We supply central oil lubrication for machine tools and moulding machines, where one pump pressurises a common line for some seconds and then vents it.
We need a distributor block that gives five lubrication points a fixed dose of oil in each pump cycle.

1. Dose: 0.5 cc at each outlet per cycle, within 10%. Pumping for longer must not add oil.
2. Supply: the existing pumps bring the line to between 8 and 30 bar, then let it fall to 1.5 bar or less for a few minutes. No leakage at 30 bar. The oil is mineral, 32 to 90 cSt at 40 °C, in surroundings of 0 to 70 °C.
3. Branches: the full dose must go out against 2 bar of back pressure. One blocked branch must not stop the others.
4. Signal: a fitter must see at each outlet whether it has worked, without power or instruments.
5. Tubes: the line is 6 mm tube and runs on to the next block, through M10x1 female ports. Branches are 4 mm tube, with M8x1 female ports. Tubes are cut plain on site. Supply what is needed to join them.
6. Mounting: a flat machine wall with two M6 tapped holes, 84 to 88 mm apart on the machines in the field. The line runs parallel to the row of holes.
7. Room: at most 20 mm out from the wall and 95 mm in the direction of the branches, including anything that moves. At most 400 g.
8. Service: wear parts must be renewable with the block still on the wall.
9. Volume and cost: 20,000 blocks a year, at a factory cost of no more than 15 euros.
10. Maker: a lubrication fittings works. Assembly is by hand with bench tools, and there is no labour for setting each dose.

## Design

## What the pump cycle allows

The line gives only two states: 8 to 30 bar, then 1.5 bar or less. The block must measure, store and deliver with those alone.

| Way of metering | Verdict |
|---|---|
| Restrictor in each branch | Flow follows viscosity, which varies nearly threefold between the oils alone, and pumping time. It can't hold 10%. |
| Pistons in series, each releasing the next | Exact, but one blocked branch stops all five. |
| Line pressure drives the dose out, a spring refills | Pushes hardest, but needs a second chamber and a transfer path. 2 bar of back pressure doesn't call for that. |
| Line pressure fills a chamber, a spring empties it after venting | Chosen: five independent chambers, each with one piston and one valve. |

## Bore, stroke and spring

A 9 mm bore has 63.6 mm² of area. A stroke of 7.9 mm sweeps 63.6 × 7.9 = 503 mm³. A 7 mm bore would need 13.1 mm for the same volume. Barrel and indicator travel would each grow by 5.2 mm, and the block would reach 96 mm against the 95 allowed. A 10 mm bore equals the core of the M11 thread through which the piston enters, so there would be no lead-in for its seal.

The spring has 0.9 mm wire, 6.8 mm mean diameter and 13 active coils: 80,000 × 0.9⁴ / (8 × 6.8³ × 13) = 1.6 N/mm. Its free length is 37.5 mm and its fitted length 24.4, so it gives 21 N at rest and 34 N charged.

- **Charging at 8 bar:** the oil gives 0.8 × 63.6 = 51 N. The valve takes about 5 N and friction about 3 N, both estimates to be tested. The 43 N left beats a spring 10% stiff, at 37 N.
- **Returning against 1.5 bar:** 9.5 N of oil force plus 3 N of friction is 12.5 N. A spring 10% weak still gives 19 N.
- **Delivering:** at the end of the return the weak spring leaves (19 − 3) / 63.6 = 0.25 MPa, or 2.5 bar.

## A dose that needs no setting

The piston stops on the body at one end and on the screwed-in cap's sleeve at the other. The sleeve is 9.0 mm long from the flange that seats on the body. An error of 0.05 mm there, in the bore's depth or in the piston's length changes the dose by 0.6%, so machining accuracy replaces bench setting. A smaller dose needs only a cap with a longer sleeve, slimmed to enter the 9 mm bore.

A 3 mm pin pressed into the piston passes through the cap. It is flush with the cap at rest and stands 7.9 mm out when charged. A pin that stays out shows a blocked branch; one that never comes out shows low pressure or air.

## One rubber valve for two seats

Each chamber must open to the line while the outlet is shut, then the reverse. A single umbrella valve does both. It shuttles 0.8 mm in a brass cup, between an inlet seat in the cup and an outlet seat on the adapter. Its lip is 6.8 mm in a 6.5 mm bore, so rising pressure carries it onto the outlet seat. The skirt then folds inward and lets oil past, at an estimated 0.8 bar. On venting, the stored oil spreads the skirt and drives the valve back.

That return displaces 33.2 mm² × 0.8 mm = 27 mm³, so the spring delivers 0.476 cc. The valve's shift before charging can push up to 27 mm³ into the branch first, so a cycle gives 0.476 to 0.503 cc.

Oil that has passed the skirt leaves through a slot in the cup's rim, runs back round the cup and reaches the piston.

## Five barrels between two screws

Barrels standing out from the wall would break the 20 mm limit, so they lie along it. Piston and valve share one axis, and everything comes out through the barrel's ends.

The mounting holes set the pitch. At 15 mm the skin of the end barrel's waist lies 36.3 mm from the middle, and an M6 head at the closest hole reaches in to 37. At 18 mm the skin would be at 42.3, over the screw itself. The 14 mm flanges keep 1 mm between them.

The gallery crosses each barrel through a bridge of metal. Two passages, above and below it, join valve room and piston bore. The wall between gallery and passage is 1.18 mm, because both must fit in a 12.6 mm barrel.

| Body | Verdict |
|---|---|
| Milled from bar | Ten passages 1.6 mm deep in section start 19.5 mm down a bore: slow work with thin cutters, and too dear for a 15 euro block. |
| Separate barrels on a rail | Five more pressure joints to seal. |
| Zinc die casting | Chosen: one core forms each valve room and its two passages. |

Round barrels joined by 7 mm webs save mass. A plain block 15 mm thick would add about 4 gaps × 70 mm² × 52 mm = 14.6 cm³, or 96 g, and pass 400 g.

## Joining plain-cut tube

Flaring needs a tool on site. A double-cone ferrule needs only a spanner: the nut drives it between two cones, and it grips and seals on the tube. The threads allow the 1.25 turns of pull-up from finger-tight.

## Materials and processes at 20,000 blocks

| Piece | Per block | Material and process | What it asks of the shape |
|---|---|---|---|
| Body | 1 | Zinc, hot-chamber die cast, then drilled, reamed and tapped | 2° draft on ears and panels, 1° on the cores; filleted corners; threads tapped |
| Metering cap, outlet adapter | 5 each | Brass C360, turned, hexagon milled | Thread reliefs; seat or sleeve cut in one chucking with the flange |
| Piston | 5 | Brass C360, turned | Lands, groove and pin seat in one chucking |
| Seat insert | 5 | Brass C360, turned, slot milled | Slot kept out of the lip's bore |
| Tube nuts | 5 + 2 | Brass C360, turned from hexagon bar | Neck as thread run-out |
| Ferrules | 5 + 2 | Brass C360, turned | No knife edges |
| Umbrella valve | 5 | NBR, compression moulded | Parting away from the seats |
| Spring | 5 | Spring steel, coiled | 3 mm clear of solid when charged |

Bought: fifteen NBR O-rings in three sizes, and five stainless 3 x 30 dowels as pins. NBR suits mineral oil at 0 to 70 °C. The piston ring is squeezed 11% for low drag, the static adapter ring 20%.

## Order of assembly

1. Wash the body and leak-test it at 45 bar, including from gallery to valve rooms.
2. Press each pin into its piston against a stop, and fit the ring.
3. From the cap end, put in pistons and springs and screw in the caps.
4. Fit ring and valve to each seat insert and drop it in from the outlet end.
5. Screw in the adapters with their rings. Each centres its cup and presses the seat ring home.
6. Cycle with oil, checking dose, pin travel and leakage.
7. Add ferrules and nuts, finger-tight.

## Check against the brief

1. **Dose:** 0.476 to 0.503 cc at nominal sizes, at worst 5% low. The limit of 0.45 cc leaves 26 mm³, or 0.41 mm of stroke, for errors in bore, piston and sleeve. The 10% isn't shown until their tolerances are set and summed. Pumping longer adds nothing once the piston is on its stop.
2. **Supply:** the force balance holds at 8 and 1.5 bar with the estimated friction. That friction, leakage at 30 bar and valve action over the oil and temperature range: to be tested. Hoop stress at the outlet mouth is only 3 × 11.8 / (2 × 1.6) = 11 MPa.
3. **Branches:** 2.5 bar is available against the 2 asked if friction stays near the estimated 3 N: to be tested. Blocked branches are independent: met.
4. **Signal:** met, 7.9 mm of pin on each barrel.
5. **Tubes:** met, two M10x1 and five M8x1 ports, with nuts and ferrules.
6. **Mounting:** met, slots take 84 to 88 mm.
7. **Room and mass:** met, 16.5 mm from the wall, 86 mm with the pins out, 344 g.
8. **Service:** met, all wear parts leave through the barrel ends.
9. **Cost:** not costed, so the 15 euros aren't shown. Casting with its die, the body's machining, 34 turned pieces, valves, springs, bought parts and assembly have to be priced before release. Cast passages, one brass for all turned pieces and bought rings and pins serve it.
10. **Assembly:** met, no dose is set by hand.

Weak spots:

- The 1.18 mm wall lies where the casting freezes last and may be porous, hence the leak test of every body. Gating and core cooling must first be settled on sectioned sample castings.
- The cap has only 3.1 mm of full thread. At 5 N m, about 2,270 N, its shear is 2,270 / (π × 10 × 3.1 × 7/8) = 27 MPa. Zinc creeps under lasting load, faster at 70 °C, and a loose cap changes the dose. This stays open: the preload left must be worked out against the 3 × 63.6 = 191 N of oil force at 30 bar. If it falls short, the thread must be longer.
- The adapter's neck carries flange and ferrule loads together: (2,270 + 2,500) / 30.9 mm² = 154 MPa, about half the 310 MPa yield of half-hard bar. The 2,500 N is an estimate, to be replaced by a sum from the nut's torque once that is fixed. The wall round its outlet thread is 1 mm.
- Branches much above 2.5 bar won't get a full dose.

design.py (build123d, millimetres) builds the pieces and their assembly, and ends with product, the parts list, where each made piece names the folder of its shop programs. Its other words: bodies: what moves as one, the first standing still; joins: how the copies of a body hold; joints: a tree, each at 0 in the pose drawn; holds_by: the pair that keeps a setting, or hand, or load; stops: copies that meet at the end of a range; springs: their two ends; order: each copy with the way it comes from, and how far; show: about six seconds of the product at work; stands: false if it is held, hung or bolted down; mounted: what a wall, door or bench holds; part_of: the larger machine; yearly: how many are made in a year; spec: the ratings, loads, sizes and flows of such a product.

FILE: design.py
"""Five-outlet volumetric oil distributor: pressure-relief type with indicator pins, 0.5 cc an outlet."""
from math import radians, tan

from build123d import *


# Body, outside. Its origin is on the middle barrel's axis, in the outlet face.
BARRELS, PITCH, LENGTH = 5, 15, 52
AXIS_HEIGHT = 8.5  # over the soles of the ears, which alone touch the machine
RIM_D, RIM_L, RIM_STEP = 15, 3.2, 0.2
SWELL_D, SWELL_L, SHOULDER_L, SHOULDER_ROUND, SHOULDER_BLEND = 14.2, 11.6, 0.6, 1, 0.8
WAIST_D = 12.6
WEB_T = 7
GALLERY_Y = 24
NECK_D = 12.5
BOSS_D, BOSS_FROM, BOSS_TO, BOSS_CONE, BOSS_ROUND = 16, 38.5, 48, 0.5, 0.8
EAR_X, EAR_Y, EAR_W, EAR_PLAY, EAR_TOP, EAR_ROUND = 43, 38, 13.5, 2, 1.2, 0.4
GUSSET_T = 3
SLOT_W, RECESS_W, RECESS_FLOOR = 6.6, 11, -4  # for M6 cap screws ISO 4762, 84 to 88 apart
PANEL_L, PANEL_W, PANEL_TOP, PANEL_GAP, PANEL_CORNER = 22, 4.8, 7, 10, 1
DRAFT, BLEND, PANEL_BLEND = 2, 0.5, 0.3

# Threads: all are metric fine, ISO 261
THREAD_PITCH = 1
RUN_OUT = 1.5 * THREAD_PITCH  # the tap goes this far past cap and adapter, and the drill past the tap
TAP_LEAD, PULL_UP = 2 * THREAD_PITCH, 1.25 * THREAD_PITCH  # the tap's incomplete turns; a tube nut's travel from finger-tight to swaged
THREAD_CHAMFER, EDGE = 0.7, 0.2
MOUTH_THREAD = 11

# Body, inside
GALLERY_D, BRANCH_D = 4, 3.2
BRIDGE_FROM, BRIDGE_TO, BRIDGE_T = 19.5, 27.5, 6.2  # the metal that carries the gallery across each barrel, 1.2 thick round it
# One core casts the valve room and the passages over and under the bridge, so their walls keep the dense skin
ROOM_D, CORE_DRAFT, PASSAGE_ROUND, PASSAGE_TO = 9.4, 1, 0.5, 28.1  # the room's diameter is that at its floor
BORE_D, STROKE = 9, 7.9  # sweeps 0.50 cc, of which the valve's return takes back 0.03
BORE_END_D, BORE_END_L = 8.8, 0.5  # stays as drilled; only the piston's nose reaches it and the reamer's lead
LEAD_IN = 30  # half angle of the cones that rings, valves and ferrules slide into

# O-rings, NBR 70: bore and cord, and the glands that squeeze them. Each gland's mouth is wider than its ring.
PISTON_RING, GROOVE_D, GROOVE_W = (6.1, 1.6), 6.15, 2.1  # squeezed 11%, for little drag
ADAPTER_RING, MOUTH_GLAND_D, MOUTH_LEAD_D = (9, 1.5), 11.8, 12.6  # squeezed 20%
SEAT_RING, SEAT_GLAND_D, SEAT_RING_AT = (3, 1), 5.1, 0.4  # squeezed 17% in a cone, which also holds the cup against the adapter

# Tube joints with double-cone ferrules: M8x1 for 4 mm tube, M10x1 for 6 mm tube. The nuts stand proud, finger-tight.
OUTLET = dict(tube=4, thread=8, flats=8, head=4.6, neck=3, length=14.5, proud=7.4)
MAIN = dict(tube=6, thread=10, flats=10, head=4, neck=3, length=16, proud=10)
TUBE_PLAY, TUBE_SOCKET, CONE_MOUTH = 0.1, 3, 1.5  # the cone's mouth is this much over the tube
FERRULE_L, FERRULE_WALL, FERRULE_TIP = 5, 1, 0.25
NUT_NECK_UNDER = 1.3  # under the thread's diameter
NUT_NOSE = 1.5  # plain, so that it passes the port's incomplete turns
NOTCH_W = 0.7  # V groove through the corners of the outlet nuts
HEX_CHAMFER = 30

# Cap and adapter
FLANGE_D, FLATS = 14, 10
CAP = dict(flange=2, height=9, neck=9.6, relief=1.5, grip=6)
ADAPTER = dict(flange=2.7, height=9.7, neck=9.4, relief=2.2, grip=8)
SLEEVE_D, SPRING_ROOM_D, SPRING_ROOM_TOP, PIN_HOLE_D, PIN_FUNNEL_D = 9.6, 8, 7.5, 3.2, 4.2
PILOT_D, PILOT_L, PILOT_CHAMFER = 7.1, 1, 0.6  # centres the cup on the outlet seat
SEAT_BASE_D, SEAT_D, SEAT_HOLE_D, SEAT_HOLE_L, THROAT_D = 4.4, 3.2, 1, 3, 3

# Piston, indicator pin and return spring. At full stroke 1.6 of the rear land is still in the bore.
PISTON_PLAY, PISTON_L, NOSE_D, NOSE_L, FRONT_LAND = 0.06, 7.6, 5, 1.8, 1.2
SPRING_SPIGOT_D, SPRING_SPIGOT_L = 5.4, 3
PIN_D, PIN_L, PIN_PRESS = 3, 30, 0.01  # dowel ISO 2338 m6, pressed in to length against the press's stop
PIN_START_D, PIN_SPARE, PIN_PILOT_D, PIN_PILOT_L = 3.1, 0.5, 2.8, 0.6  # the thin spigot only starts the pin
SPRING_WIRE, SPRING_D, SPRING_COILS, SPRING_FREE = 0.9, 7.7, 13, 37.5  # 21 N at rest, 34 N charged

# Seat insert and umbrella valve, NBR 70
CUP_D, CUP_L, CUP_BORE, CUP_FOOT_D, CUP_FLOOR = 8.8, 9.5, 6.5, 5.8, 1.8
CUP_GAP = 0.15  # between foot and bridge, so that the adapter seats on its flange
CUP_MOUTH_D, CUP_MOUTH_L, CUP_SLOT_W, CUP_SLOT_L = 7.2, 1.5, 2, 1.4  # wider than the lip, which so never meets the slot's edges
SPIGOT_L, SPIGOT_LEAD, FEED_D = 2.6, 0.4, 1.6
VALVE_L, VALVE_TRAVEL, VALVE_FOOT_D, SKIRT_ROOT_D, SKIRT_ROOT_AT = 4.2, 0.8, 4.8, 4, 1.4
# The lip presses on the cup's bore and opens at about 0.8 bar; it then gives 0.5 toward the outlet, and the bore runs on for 1.6
LIP_D, LIP_AT, LIP_BAND, SKIRT_T = 6.8, 3.2, 0.3, 0.8
POST_D, STEM_D, STEM_L = 3, 1, 1.8

CAP_TURNS, ADAPTER_TURNS = (5, 30, 5, 20, 25), (20, 20, 5, 10, -10)
NUT_TURNS, MAIN_TURNS = (0, -5, -15, 15, 0), (20, 10)

# Worked out
BARREL_X = [PITCH * (i - (BARRELS - 1) / 2) for i in range(BARRELS)]
MOUTH_CORE_D = MOUTH_THREAD - THREAD_PITCH
SLOPE = tan(radians(LEAD_IN))
FERRULE_IN = (CONE_MOUTH / 2 - FERRULE_TIP) / SLOPE
BORE_DEEP = LENGTH - BRIDGE_TO
SLEEVE_L = BORE_DEEP - PISTON_L - STROKE
SPRING_Y = BRIDGE_TO + PISTON_L
SPRING_FITTED = LENGTH + SPRING_ROOM_TOP - SPRING_Y
PIN_Y = LENGTH + CAP["height"] - PIN_L
CUP_Y = BRIDGE_FROM - CUP_GAP
ADAPTER_SHANK = CUP_Y - CUP_L
SEAT_Y = CUP_Y - CUP_FLOOR - VALVE_L - VALVE_TRAVEL


def lead(wide, narrow):
    """Length of a lead-in cone between two diameters."""
    return (wide - narrow) / 2 / SLOPE


def room_d(depth):
    """Diameter of the cast valve room and passages, so far from the outlet face."""
    return ROOM_D + 2 * (BRIDGE_FROM - depth) * tan(radians(CORE_DRAFT))


def mouth_tapped(head):
    """How deep the tap goes for a cap or adapter."""
    return head["grip"] + RUN_OUT


def mouth_drilled(head):
    return mouth_tapped(head) + RUN_OUT


def nut_grip(joint):
    """How deep a tube nut's tip lies in its port."""
    return joint["length"] - joint["proud"]


def port_tapped(joint):
    """How deep the tap goes in a port: its full thread lets the nut be pulled up."""
    return nut_grip(joint) - NUT_NOSE + PULL_UP + TAP_LEAD


def port_floor(joint):
    """Depth of a port's floor, where its cone begins."""
    return nut_grip(joint) + FERRULE_L - 2 * FERRULE_IN


def turned(outline):
    """The solid of an outline of (diameter, z), turned about z."""
    with BuildPart() as solid:
        with BuildSketch(Plane.XZ):
            Polygon(*[(d / 2, z) for d, z in outline], align=None)
        revolve(axis=Axis.Z)
    return solid.part


def hexagon(flats, bottom, top, both_ends=False):
    """A hexagon whose corners are chamfered at the top, or at both ends."""
    over = 1.2 * flats
    face = flats - EDGE
    drop = (over - face) / 2 * tan(radians(HEX_CHAMFER))
    with BuildPart() as head:
        with BuildSketch(Plane.XY.offset(bottom)):
            RegularPolygon(flats / 2, 6, major_radius=False)
        extrude(amount=top - bottom)
        foot = [(face, bottom), (over, bottom + drop)] if both_ends else [(over, bottom)]
        add(turned([(0, bottom), *foot, (over, top - drop), (face, top), (0, top)]), mode=Mode.INTERSECT)
    return head.part


def tube_port(joint):
    """The hollow of a port, down from z = 0: thread, cone for the ferrule, socket for the tube."""
    thread, core, socket = joint["thread"], joint["thread"] - THREAD_PITCH, joint["tube"] + TUBE_PLAY
    tapped, floor = port_tapped(joint), port_floor(joint)
    return turned([(0, 0), (thread + 2 * EDGE, 0), (thread, -EDGE), (thread, -tapped), (core, -tapped), (core, -floor),
                   (joint["tube"] + CONE_MOUTH, -floor), (socket, -floor - lead(CONE_MOUTH, TUBE_PLAY)),
                   (socket, -floor - TUBE_SOCKET), (0, -floor - TUBE_SOCKET)])


def make_barrel(stock):
    """A waist between two swells, each with a rim."""
    with BuildPart() as barrel:
        with BuildSketch() as half:
            Polygon((0, -stock), (RIM_D / 2, -stock), (RIM_D / 2, RIM_L), (SWELL_D / 2, RIM_L + RIM_STEP), (SWELL_D / 2, SWELL_L),
                    (WAIST_D / 2, SWELL_L + SHOULDER_L), (WAIST_D / 2, LENGTH / 2), (0, LENGTH / 2), align=None)
            fillet(half.vertices().sort_by_distance((SWELL_D / 2, SWELL_L))[0], SHOULDER_ROUND)
            fillet(half.vertices().sort_by_distance((WAIST_D / 2, SWELL_L + SHOULDER_L))[0], SHOULDER_BLEND)
            mirror(about=Plane.XZ.offset(-LENGTH / 2))
        revolve(axis=Axis.Y)
    return barrel.part


def make_recess():
    """The hollow for a screw's head in the right ear."""
    with BuildPart() as recess:
        with BuildSketch(Plane.XY.offset(EAR_TOP)), Locations((EAR_X, EAR_Y)):
            SlotCenterToCenter(EAR_PLAY, RECESS_W)
        extrude(amount=RECESS_FLOOR - EAR_TOP, taper=DRAFT)
        fillet(recess.edges().group_by(Axis.Z)[0], PANEL_BLEND)
    return recess.part


def make_side():
    """The right port boss on its neck, and the ear that a gusset ties to boss and barrel."""
    root = BARREL_X[-1]
    with BuildPart() as side:
        with BuildSketch() as ear, Locations((EAR_X, EAR_Y)):
            SlotCenterToCenter(EAR_PLAY, EAR_W)
        extrude(amount=-AXIS_HEIGHT, taper=DRAFT)
        with BuildSketch() as gusset:
            Polygon((root, GALLERY_Y), (EAR_X, GALLERY_Y), (EAR_X, EAR_Y), (root, EAR_Y), align=None)
        extrude(amount=-GUSSET_T)
        extrude(ear.sketch + gusset.sketch, amount=EAR_TOP, taper=DRAFT)
        add(make_recess(), mode=Mode.SUBTRACT)
        with BuildSketch(Plane.XY.offset(RECESS_FLOOR)), Locations((EAR_X, EAR_Y)):
            SlotCenterToCenter(EAR_PLAY, SLOT_W)
        extrude(amount=-RECESS_FLOOR - AXIS_HEIGHT, taper=-DRAFT, mode=Mode.SUBTRACT)
        fillet(side.faces().sort_by(Axis.Z)[-1].edges(), EAR_ROUND)
        with BuildSketch(Plane.XY.shift_origin((0, GALLERY_Y, 0))) as boss:
            Polygon((root, 0), (BOSS_TO, 0), (BOSS_TO, BOSS_D / 2), (BOSS_FROM + BOSS_CONE, BOSS_D / 2), (BOSS_FROM, NECK_D / 2), (root, NECK_D / 2), align=None)
            fillet(boss.vertices().group_by(Axis.Y)[-1], BOSS_ROUND)
            fillet(boss.vertices().sort_by_distance((BOSS_FROM, NECK_D / 2))[0], BOSS_ROUND)
        revolve(axis=Axis((0, GALLERY_Y, 0), (1, 0, 0)))
    return side.part


def make_panel():
    """A raised name panel."""
    with BuildPart() as panel:
        with BuildSketch(Plane.XY.offset(PANEL_TOP)):
            RectangleRounded(PANEL_L, PANEL_W, PANEL_CORNER)
        extrude(amount=-PANEL_TOP, taper=-DRAFT)
        fillet(panel.edges().group_by(Axis.Z)[-1], PANEL_BLEND)
    return panel.part


def make_casting(stock=0):
    """The body's outside, as the die forms it, with stock on both ends of the barrels."""
    barrel, side = make_barrel(stock), make_side()
    with BuildPart() as casting:
        with Locations((0, LENGTH / 2, 0)):
            Box(BARREL_X[-1] - BARREL_X[0], LENGTH + 2 * stock, WEB_T)
        for x in BARREL_X:
            add(Pos(x, 0, 0) * barrel)
        webs = casting.faces().filter_by(Plane.XY)
        fillet([edge for edge in webs.edges() if -stock + EDGE < edge.center().Y < LENGTH + stock - EDGE], BLEND)
        with Locations((0, LENGTH / 2, 0)), GridLocations(0, PANEL_GAP, 1, 2):
            add(make_panel())
        fillet(casting.edges(Select.NEW), PANEL_BLEND)
        add([side, side.mirror(Plane.YZ)])
        fillet(casting.edges(Select.NEW).filter_by_position(Axis.Y, 0, GALLERY_Y), BLEND)
    return casting.part


def make_passages(start):
    """The two cast openings beside a bridge, with z along the barrel from the outlet face."""
    with BuildPart() as passages:
        for depth in (start, PASSAGE_TO):
            with BuildSketch(Plane.XY.offset(depth)) as segment:
                Circle(room_d(depth) / 2)
                split(bisect_by=Plane.XZ.offset((BRIDGE_T + ROOM_D - room_d(depth)) / 2))
                fillet(segment.vertices(), PASSAGE_ROUND)
        loft(ruled=True)
        mirror(about=Plane.XZ)
    return passages.part


def mouth(head):
    """Outline of the end of a barrel's thread."""
    return [(MOUTH_THREAD, mouth_tapped(head)), (MOUTH_CORE_D, mouth_tapped(head)), (MOUTH_CORE_D, mouth_drilled(head))]


def make_body():
    """The casting as machined: piston bores, valve rooms, main ports, gallery, and the passages that join room and bore."""
    reamed = BORE_DEEP - BORE_END_L
    cylinder = turned([(0, 0), (MOUTH_THREAD + 2 * EDGE, 0), (MOUTH_THREAD, EDGE), *mouth(CAP), (BORE_D, mouth_drilled(CAP) + lead(MOUTH_CORE_D, BORE_D)),
                       (BORE_D, reamed), (BORE_END_D, reamed), (BORE_END_D, BORE_DEEP), (0, BORE_DEEP)])
    valve_room = turned([(0, 0), (MOUTH_LEAD_D, 0), (MOUTH_GLAND_D, lead(MOUTH_LEAD_D, MOUTH_GLAND_D)), (MOUTH_GLAND_D, ADAPTER["relief"]),
                         (MOUTH_THREAD, ADAPTER["relief"]), *mouth(ADAPTER), (room_d(mouth_drilled(ADAPTER)), mouth_drilled(ADAPTER)), (ROOM_D, BRIDGE_FROM),
                         (SEAT_GLAND_D, BRIDGE_FROM), (BRANCH_D, BRIDGE_FROM + lead(SEAT_GLAND_D, BRANCH_D)), (BRANCH_D, GALLERY_Y), (0, GALLERY_Y)])
    passages = make_passages(BRIDGE_FROM)
    with BuildPart() as body:
        add(make_casting())
        with Locations([Location((x, LENGTH, 0), (90, 0, 0)) for x in BARREL_X]):
            add(cylinder, mode=Mode.SUBTRACT)
        with Locations([Location((x, 0, 0), (-90, 0, 0)) for x in BARREL_X]):
            add(valve_room, mode=Mode.SUBTRACT)
            add(passages, mode=Mode.SUBTRACT)
        with Locations([Location((way * BOSS_TO, GALLERY_Y, 0), (0, way * 90, 0)) for way in (-1, 1)]):
            add(tube_port(MAIN), mode=Mode.SUBTRACT)
        with BuildSketch(Plane.YZ), Locations((GALLERY_Y, 0)):
            Circle(GALLERY_D / 2)
        extrude(amount=BOSS_TO, both=True, mode=Mode.SUBTRACT)
    return body.part


def screw_in(head):
    """Outline of the flange and M11x1 thread of cap and adapter; the flange bears at z = 0."""
    flange, neck, relief, grip = head["flange"], head["neck"], head["relief"], head["grip"]
    return [(0, flange), (FLANGE_D - 2 * EDGE, flange), (FLANGE_D, flange - EDGE), (FLANGE_D, 0), (neck, 0), (neck, -relief),
            (MOUTH_THREAD, -relief - (MOUTH_THREAD - neck) / 2), (MOUTH_THREAD, THREAD_CHAMFER - grip), (MOUTH_THREAD - 2 * THREAD_CHAMFER, -grip)]


def make_cap():
    """Backs the spring and guides the pin; its sleeve stops the piston, and so sets the dose."""
    with BuildPart() as cap:
        add(turned([*screw_in(CAP), (SLEEVE_D, -SLEEVE_L), (0, -SLEEVE_L)]))
        add(hexagon(FLATS, CAP["flange"], CAP["height"]))
        with Locations(Plane.XY.offset(-SLEEVE_L).reverse()):
            CounterBoreHole(PIN_HOLE_D / 2, SPRING_ROOM_D / 2, SLEEVE_L + SPRING_ROOM_TOP)
        with Locations(Plane.XY.offset(SPRING_ROOM_TOP).reverse()):
            CounterSinkHole(PIN_HOLE_D / 2, PIN_FUNNEL_D / 2, counter_sink_angle=90)
    return cap.part


def adapter_nose():
    """Outline from the adapter's thread to its seat: shoulder and pilot for the cup, then the raised seat."""
    pilot = -ADAPTER_SHANK - PILOT_L
    return [(CUP_D, -ADAPTER["grip"]), (CUP_D, -ADAPTER_SHANK), (PILOT_D, -ADAPTER_SHANK), (PILOT_D, pilot + PILOT_CHAMFER),
            (PILOT_D - 2 * PILOT_CHAMFER, pilot), (SEAT_BASE_D, pilot), (SEAT_D, -SEAT_Y)]


def make_adapter():
    """Outlet port at one end, the valve's raised outlet seat at the other."""
    with BuildPart() as adapter:
        add(turned([*screw_in(ADAPTER), *adapter_nose(), (0, -SEAT_Y)]))
        add(hexagon(FLATS, ADAPTER["flange"], ADAPTER["height"]))
        with Locations((0, 0, ADAPTER["height"])):
            add(tube_port(OUTLET), mode=Mode.SUBTRACT)
            Hole(THROAT_D / 2, ADAPTER["height"] + SEAT_Y - SEAT_HOLE_L)
        with Locations(Plane.XY.offset(-SEAT_Y).reverse()):
            CounterSinkHole(SEAT_HOLE_D / 2, SEAT_HOLE_D / 2 + EDGE, counter_sink_angle=90)
    return adapter.part


def tube_nut(joint, notched):
    """Male nut with its tip at z = 0; the cone in its plain nose drives the ferrule."""
    thread, tube, top = joint["thread"], joint["tube"], joint["length"]
    neck_d, head = thread - NUT_NECK_UNDER, top - joint["head"]
    neck, rise = head - joint["neck"], NUT_NECK_UNDER / 2
    with BuildPart() as nut:
        add(turned([(0, 0), (neck_d, 0), (neck_d, NUT_NOSE), (thread, NUT_NOSE + rise), (thread, neck - rise), (neck_d, neck), (neck_d, head), (0, head)]))
        add(hexagon(joint["flats"], head, top, both_ends=True))
        if notched:
            middle, root = (head + top) / 2, joint["flats"] + EDGE
            over = root + NOTCH_W / SLOPE
            add(turned([(root, middle), (over, middle - NOTCH_W / 2), (over, middle + NOTCH_W / 2)]), mode=Mode.SUBTRACT)
        with Locations(Plane.XY.reverse()):
            CounterSinkHole((tube + TUBE_PLAY) / 2, (tube + CONE_MOUTH) / 2, counter_sink_angle=2 * LEAD_IN)
    return nut.part


def make_outlet_nut():
    return tube_nut(OUTLET, notched=True)


def make_main_nut():
    return tube_nut(MAIN, notched=False)


def ferrule(joint):
    tube, cone = joint["tube"], (FERRULE_WALL - FERRULE_TIP) / SLOPE
    tip, belly = tube + 2 * FERRULE_TIP, tube + 2 * FERRULE_WALL
    with BuildPart() as ring:
        add(turned([(0, 0), (tip, 0), (belly, cone), (belly, FERRULE_L - cone), (tip, FERRULE_L), (0, FERRULE_L)]))
        Hole((tube + TUBE_PLAY) / 2)
    return ring.part


def make_outlet_ferrule():
    return ferrule(OUTLET)


def make_main_ferrule():
    return ferrule(MAIN)


def make_piston():
    """Its nose, at z = 0, rests on the bridge and keeps the passages open."""
    land, top = BORE_D - PISTON_PLAY, PISTON_L + SPRING_SPIGOT_L
    groove, reamed = NOSE_L + FRONT_LAND, top - (PIN_Y - BRIDGE_TO) + PIN_SPARE
    with BuildPart() as piston:
        add(turned([(0, 0), (NOSE_D, 0), (NOSE_D, NOSE_L), (land, NOSE_L), (land, groove), (GROOVE_D, groove), (GROOVE_D, groove + GROOVE_W),
                    (land, groove + GROOVE_W), (land, PISTON_L), (SPRING_SPIGOT_D, PISTON_L), (SPRING_SPIGOT_D, top), (0, top)]))
        rims = piston.edges().filter_by(GeomType.CIRCLE).group_by(Axis.Z)
        chamfer([rims[1].sort_by(SortBy.RADIUS)[-1], *rims[-1]], EDGE)
        with Locations((0, 0, top)):
            CounterBoreHole(PIN_PILOT_D / 2, (PIN_D - PIN_PRESS) / 2, reamed, reamed + PIN_PILOT_L)
            Hole(PIN_START_D / 2, SPRING_SPIGOT_L)
    return piston.part


def cup_hollow():
    """Outline of the cup's inside, from its rim: mouth, lead-in, and the unbroken bore that the lip runs in."""
    cone = CUP_L - CUP_MOUTH_L
    return [(CUP_MOUTH_D, CUP_L), (CUP_MOUTH_D, cone), (CUP_BORE, cone - lead(CUP_MOUTH_D, CUP_BORE)), (CUP_BORE, CUP_FLOOR)]


def make_seat_insert():
    """A cup for the valve, with its foot at z = 0; oil leaves by the slot in the rim and runs back outside it."""
    with BuildPart() as cup:
        add(turned([(0, -SPIGOT_L), (SEAT_RING[0] - 2 * EDGE, -SPIGOT_L), (SEAT_RING[0], SPIGOT_LEAD - SPIGOT_L), (SEAT_RING[0], 0), (CUP_FOOT_D, 0),
                    (CUP_D, (CUP_D - CUP_FOOT_D) / 2), (CUP_D, CUP_L), *cup_hollow(), (0, CUP_FLOOR)]))
        Hole(FEED_D / 2)
        with BuildSketch(Plane.XY.offset(CUP_L)):
            Rectangle(2 * CUP_D, CUP_SLOT_W)
        extrude(amount=-CUP_SLOT_L, mode=Mode.SUBTRACT)
    return cup.part


def make_valve():
    """Its foot, at z = 0, shuts the inlet and its post the outlet; the skirt passes oil only toward the post."""
    with BuildPart() as valve:
        with BuildSketch(Plane.XZ):
            Polygon((0, 0), (VALVE_FOOT_D / 2, 0), (LIP_D / 2, LIP_AT - LIP_BAND), (LIP_D / 2, LIP_AT), (LIP_D / 2 - SKIRT_T, LIP_AT),
                    (SKIRT_ROOT_D / 2, SKIRT_ROOT_AT), (POST_D / 2, SKIRT_ROOT_AT), (POST_D / 2, VALVE_L), (0, VALVE_L), align=None)
        revolve(axis=Axis.Z)
        Cylinder(STEM_D / 2, STEM_L, align=(Align.CENTER, Align.CENTER, Align.MAX))
    return valve.part


def make_spring():
    with BuildPart() as spring:
        with BuildSketch():
            Circle(SPRING_D / 2)
            Circle(SPRING_D / 2 - SPRING_WIRE, mode=Mode.SUBTRACT)
        extrude(amount=SPRING_FITTED)
    return spring.part


def make_pin():
    with BuildPart() as pin:
        Cylinder(PIN_D / 2, PIN_L, align=(Align.CENTER, Align.CENTER, Align.MIN))
        chamfer(pin.edges().filter_by(GeomType.CIRCLE), PIN_D / 10)
    return pin.part


def make_o_ring(bore, cord):
    with BuildPart() as ring:
        Torus((bore + cord) / 2, cord / 2)
    return ring.part


def in_barrels(y, way, turns=(0,) * BARRELS):
    """A place in each barrel, with the piece's z toward the caps (1) or the outlets (-1)."""
    return [Location((x, y, AXIS_HEIGHT), (-90 * way, 0, way * turn)) for x, turn in zip(BARREL_X, turns)]


def in_bosses(depth, turns=(0, 0)):
    """A place in each main port, with the piece's z outward."""
    return [Location((way * (BOSS_TO - depth), GALLERY_Y, AXIS_HEIGHT), (0, 90 * way, turn)) for way, turn in zip((-1, 1), turns)]


if __name__ == "__main__":
    cap, adapter, piston, pin, spring = make_cap(), make_adapter(), make_piston(), make_pin(), make_spring()
    insert, valve, outlet_nut, main_nut = make_seat_insert(), make_valve(), make_outlet_nut(), make_main_nut()
    outlet_ferrule, main_ferrule = make_outlet_ferrule(), make_main_ferrule()
    piston_ring, adapter_ring, seat_ring = make_o_ring(*PISTON_RING), make_o_ring(*ADAPTER_RING), make_o_ring(*SEAT_RING)
    assembly = Compound(children=[
        Location((0, 0, AXIS_HEIGHT)) * make_body(),  # Body-1
        *[place * piston for place in in_barrels(BRIDGE_TO, 1)],  # Piston
        *[place * piston_ring for place in in_barrels(BRIDGE_TO + NOSE_L + FRONT_LAND + GROOVE_W / 2, 1)],  # Piston ring
        *[place * pin for place in in_barrels(PIN_Y, 1)],  # Indicator pin
        *[place * spring for place in in_barrels(SPRING_Y, 1)],  # Spring
        *[place * cap for place in in_barrels(LENGTH, 1, CAP_TURNS)],  # Metering cap
        *[place * seat_ring for place in in_barrels(CUP_Y + SEAT_RING_AT, -1)],  # Seat ring
        *[place * insert for place in in_barrels(CUP_Y, -1)],  # Seat insert
        *[place * valve for place in in_barrels(CUP_Y - CUP_FLOOR, -1)],  # Umbrella valve
        *[place * adapter_ring for place in in_barrels(ADAPTER["relief"] / 2, -1)],  # Adapter ring
        *[place * adapter for place in in_barrels(0, -1, ADAPTER_TURNS)],  # Outlet adapter
        *[place * outlet_ferrule for place in in_barrels(port_floor(OUTLET) + FERRULE_IN - ADAPTER["height"], -1)],  # Outlet ferrule
        *[place * outlet_nut for place in in_barrels(nut_grip(OUTLET) - ADAPTER["height"], -1, NUT_TURNS)],  # Outlet nut
        *[place * main_ferrule for place in in_bosses(port_floor(MAIN) + FERRULE_IN)],  # Main ferrule
        *[place * main_nut for place in in_bosses(nut_grip(MAIN), MAIN_TURNS)],  # Main nut
    ])

EACH = range(1, BARRELS + 1)
RATED_BAR = 30
INLET, CHAMBER = [-BOSS_TO, GALLERY_Y, AXIS_HEIGHT], [0, BRIDGE_TO - 1, AXIS_HEIGHT + (BRIDGE_T + ROOM_D) / 4]


def brass(folder, *threads):
    return {"folder": folder, "material": "brass C360", "finish": "brass", **({"threads": list(threads)} if threads else {})}


def thread(male, d, start, end):
    return {"male": male, "d": d, "pitch": THREAD_PITCH, "from": start, "to": end}


def o_ring(size):
    return {"bought": "ORING {}x{}".format(*size), "material": "rubber NBR", "finish": "black rubber"}


def put_all(piece, way):
    return {"put": [f"{piece}-{n}" for n in EACH], "from": [0, way, 0], "travel": 40}


def put_with(piece, way, *fitted):
    """Steps that first fit rings, a pin or a valve to each copy, and then put it into its barrel."""
    return [step for n in EACH for step in (
        {"group": f"{piece} {n}", "steps": [{"put": [f"{piece}-{n}"]}, *[{"put": [f"{part}-{n}"], "from": [0, side, 0], "travel": 15} for part, side in fitted]]},
        {"put": [f"@{piece} {n}"], "from": [0, way, 0], "travel": 40})]


def mouth_screw(head):
    return thread(True, MOUTH_THREAD, [0, 0, -head["grip"]], [0, 0, -head["relief"]])


product = {
    "name": "Five-outlet volumetric oil distributor",
    "yearly": 20000,
    "part_of": "central lubrication system of a machine tool",
    "stands": False,
    "mounted": ["Body-1"],
    "pieces": {
        # The body's alloy is ZnAl4
        "Body": {"folder": "body", "material": "zinc", "finish": "zinc", "threads": [
            *[thread(False, MOUTH_THREAD, [x, ADAPTER["relief"], 0], [x, mouth_tapped(ADAPTER), 0]) for x in BARREL_X],
            *[thread(False, MOUTH_THREAD, [x, LENGTH, 0], [x, LENGTH - mouth_tapped(CAP), 0]) for x in BARREL_X],
            *[thread(False, MAIN["thread"], [way * BOSS_TO, GALLERY_Y, 0], [way * (BOSS_TO - port_tapped(MAIN)), GALLERY_Y, 0]) for way in (-1, 1)]]},
        "Metering cap": brass("metering_cap", mouth_screw(CAP)),
        "Outlet adapter": brass("outlet_adapter", mouth_screw(ADAPTER),
                                thread(False, OUTLET["thread"], [0, 0, ADAPTER["height"]], [0, 0, ADAPTER["height"] - port_tapped(OUTLET)])),
        **{f"{name} nut": brass(f"{name.lower()}_nut", thread(True, joint["thread"], [0, 0, NUT_NOSE], [0, 0, joint["length"] - joint["head"] - joint["neck"]]))
           for name, joint in (("Outlet", OUTLET), ("Main", MAIN))},
        "Outlet ferrule": brass("outlet_ferrule"),
        "Main ferrule": brass("main_ferrule"),
        "Piston": brass("piston"),
        "Seat insert": brass("seat_insert"),
        "Umbrella valve": {"folder": "umbrella_valve", "material": "rubber NBR", "finish": "black rubber"},
        "Spring": {"folder": "spring", "material": "spring steel", "finish": "steel"},
        "Indicator pin": {"bought": f"ISO2338 {PIN_D}x{PIN_L}", "material": "stainless steel 303", "finish": "stainless steel"},
        "Piston ring": o_ring(PISTON_RING),
        "Adapter ring": o_ring(ADAPTER_RING),
        "Seat ring": o_ring(SEAT_RING),
    },
    "bodies": {
        "block": ["Body-1"],
        **{f"piston {n}": [f"Piston-{n}", f"Piston ring-{n}", f"Indicator pin-{n}"] for n in EACH},
        **{f"valve {n}": [f"Umbrella valve-{n}"] for n in EACH},
    },
    "joins": [[f"Indicator pin-{n}", f"Piston-{n}", "press"] for n in EACH],
    "joints": [
        *[{"name": f"charge {n}", "type": "slide", "on": "block", "moves": f"piston {n}", "at": [x, BRIDGE_TO, AXIS_HEIGHT], "axis": [0, 1, 0],
           "range": [0, STROKE]} for n, x in zip(EACH, BARREL_X)],
        *[{"name": f"shift {n}", "type": "slide", "on": "block", "moves": f"valve {n}", "at": [x, CUP_Y - CUP_FLOOR, AXIS_HEIGHT], "axis": [0, -1, 0],
           "range": [0, VALVE_TRAVEL], "holds_by": "load"} for n, x in zip(EACH, BARREL_X)],
    ],
    "stops": [stop for n in EACH for stop in (
        {"joint": f"charge {n}", "at": 0, "between": [f"Piston-{n}", "Body-1"]},
        {"joint": f"charge {n}", "at": STROKE, "between": [f"Piston-{n}", f"Metering cap-{n}"]},
        {"joint": f"shift {n}", "at": 0, "between": [f"Umbrella valve-{n}", f"Seat insert-{n}"]},
        {"joint": f"shift {n}", "at": VALVE_TRAVEL, "between": [f"Umbrella valve-{n}", f"Outlet adapter-{n}"]})],
    "springs": [{"copy": f"Spring-{n}", "from": [f"piston {n}", [x, SPRING_Y, AXIS_HEIGHT]], "to": ["block", [x, SPRING_Y + SPRING_FITTED, AXIS_HEIGHT]]}
                for n, x in zip(EACH, BARREL_X)],
    "order": [
        {"put": ["Body-1"]},
        *put_with("Piston", 1, ("Indicator pin", 1), ("Piston ring", -1)),
        put_all("Spring", 1),
        put_all("Metering cap", 1),
        *put_with("Seat insert", -1, ("Seat ring", 1), ("Umbrella valve", -1)),
        *put_with("Outlet adapter", -1, ("Adapter ring", 1)),
        put_all("Outlet ferrule", -1),
        put_all("Outlet nut", -1),
        *[{"put": [f"{piece}-{n}"], "from": [way, 0, 0], "travel": 20} for n, way in ((1, -1), (2, 1)) for piece in ("Main ferrule", "Main nut")],
    ],
    "show": [
        {"move": {f"shift {n}": VALVE_TRAVEL for n in EACH}, "seconds": 0.5},
        {"move": {f"charge {n}": STROKE for n in EACH}, "seconds": 2},
        {"move": {f"shift {n}": 0 for n in EACH}, "seconds": 1},
        {"move": {f"charge {n}": 0 for n in EACH}, "seconds": 2.5},
    ],
    "spec": {
        "size": [2 * (BOSS_TO + MAIN["proud"]), CAP["height"] + LENGTH + ADAPTER["height"] + OUTLET["proud"], AXIS_HEIGHT + BOSS_D / 2],
        "grams": 344,
        # The two holes are slots, for screws 84 to 88 apart
        "mates": [["Body-1", "M10x1"], *[[f"Outlet adapter-{n}", "M8x1"] for n in EACH], ["Body-1", f"holes {2 * EAR_X}"]],
        "loads": [{"in": "Body-1", "bar": RATED_BAR}],
        "work": [{"drive": f"charge {n}", "by": "fluid", "out": f"charge {n}", "travel": STROKE} for n in EACH],
        "flows": [
            {"of": "mineral oil", "bar": RATED_BAR, "in": INLET, "out": [BOSS_TO, GALLERY_Y, AXIS_HEIGHT], "bore": GALLERY_D},
            # Shut, the valve's foot keeps the dose from the vented line; line pressure lifts it.
            {"of": "mineral oil", "bar": RATED_BAR, "in": INLET, "out": CHAMBER, "open": {"shift 3": VALVE_TRAVEL}, "shut": {"shift 3": 0}},
            # The rating is what the shut outlet holds; the spring delivers the dose at 5 falling to 3 bar
            {"of": "mineral oil", "bar": RATED_BAR, "in": CHAMBER, "out": [0, -ADAPTER["height"], AXIS_HEIGHT], "open": {"shift 3": 0}, "shut": {"shift 3": VALVE_TRAVEL}},
        ],
    },
}
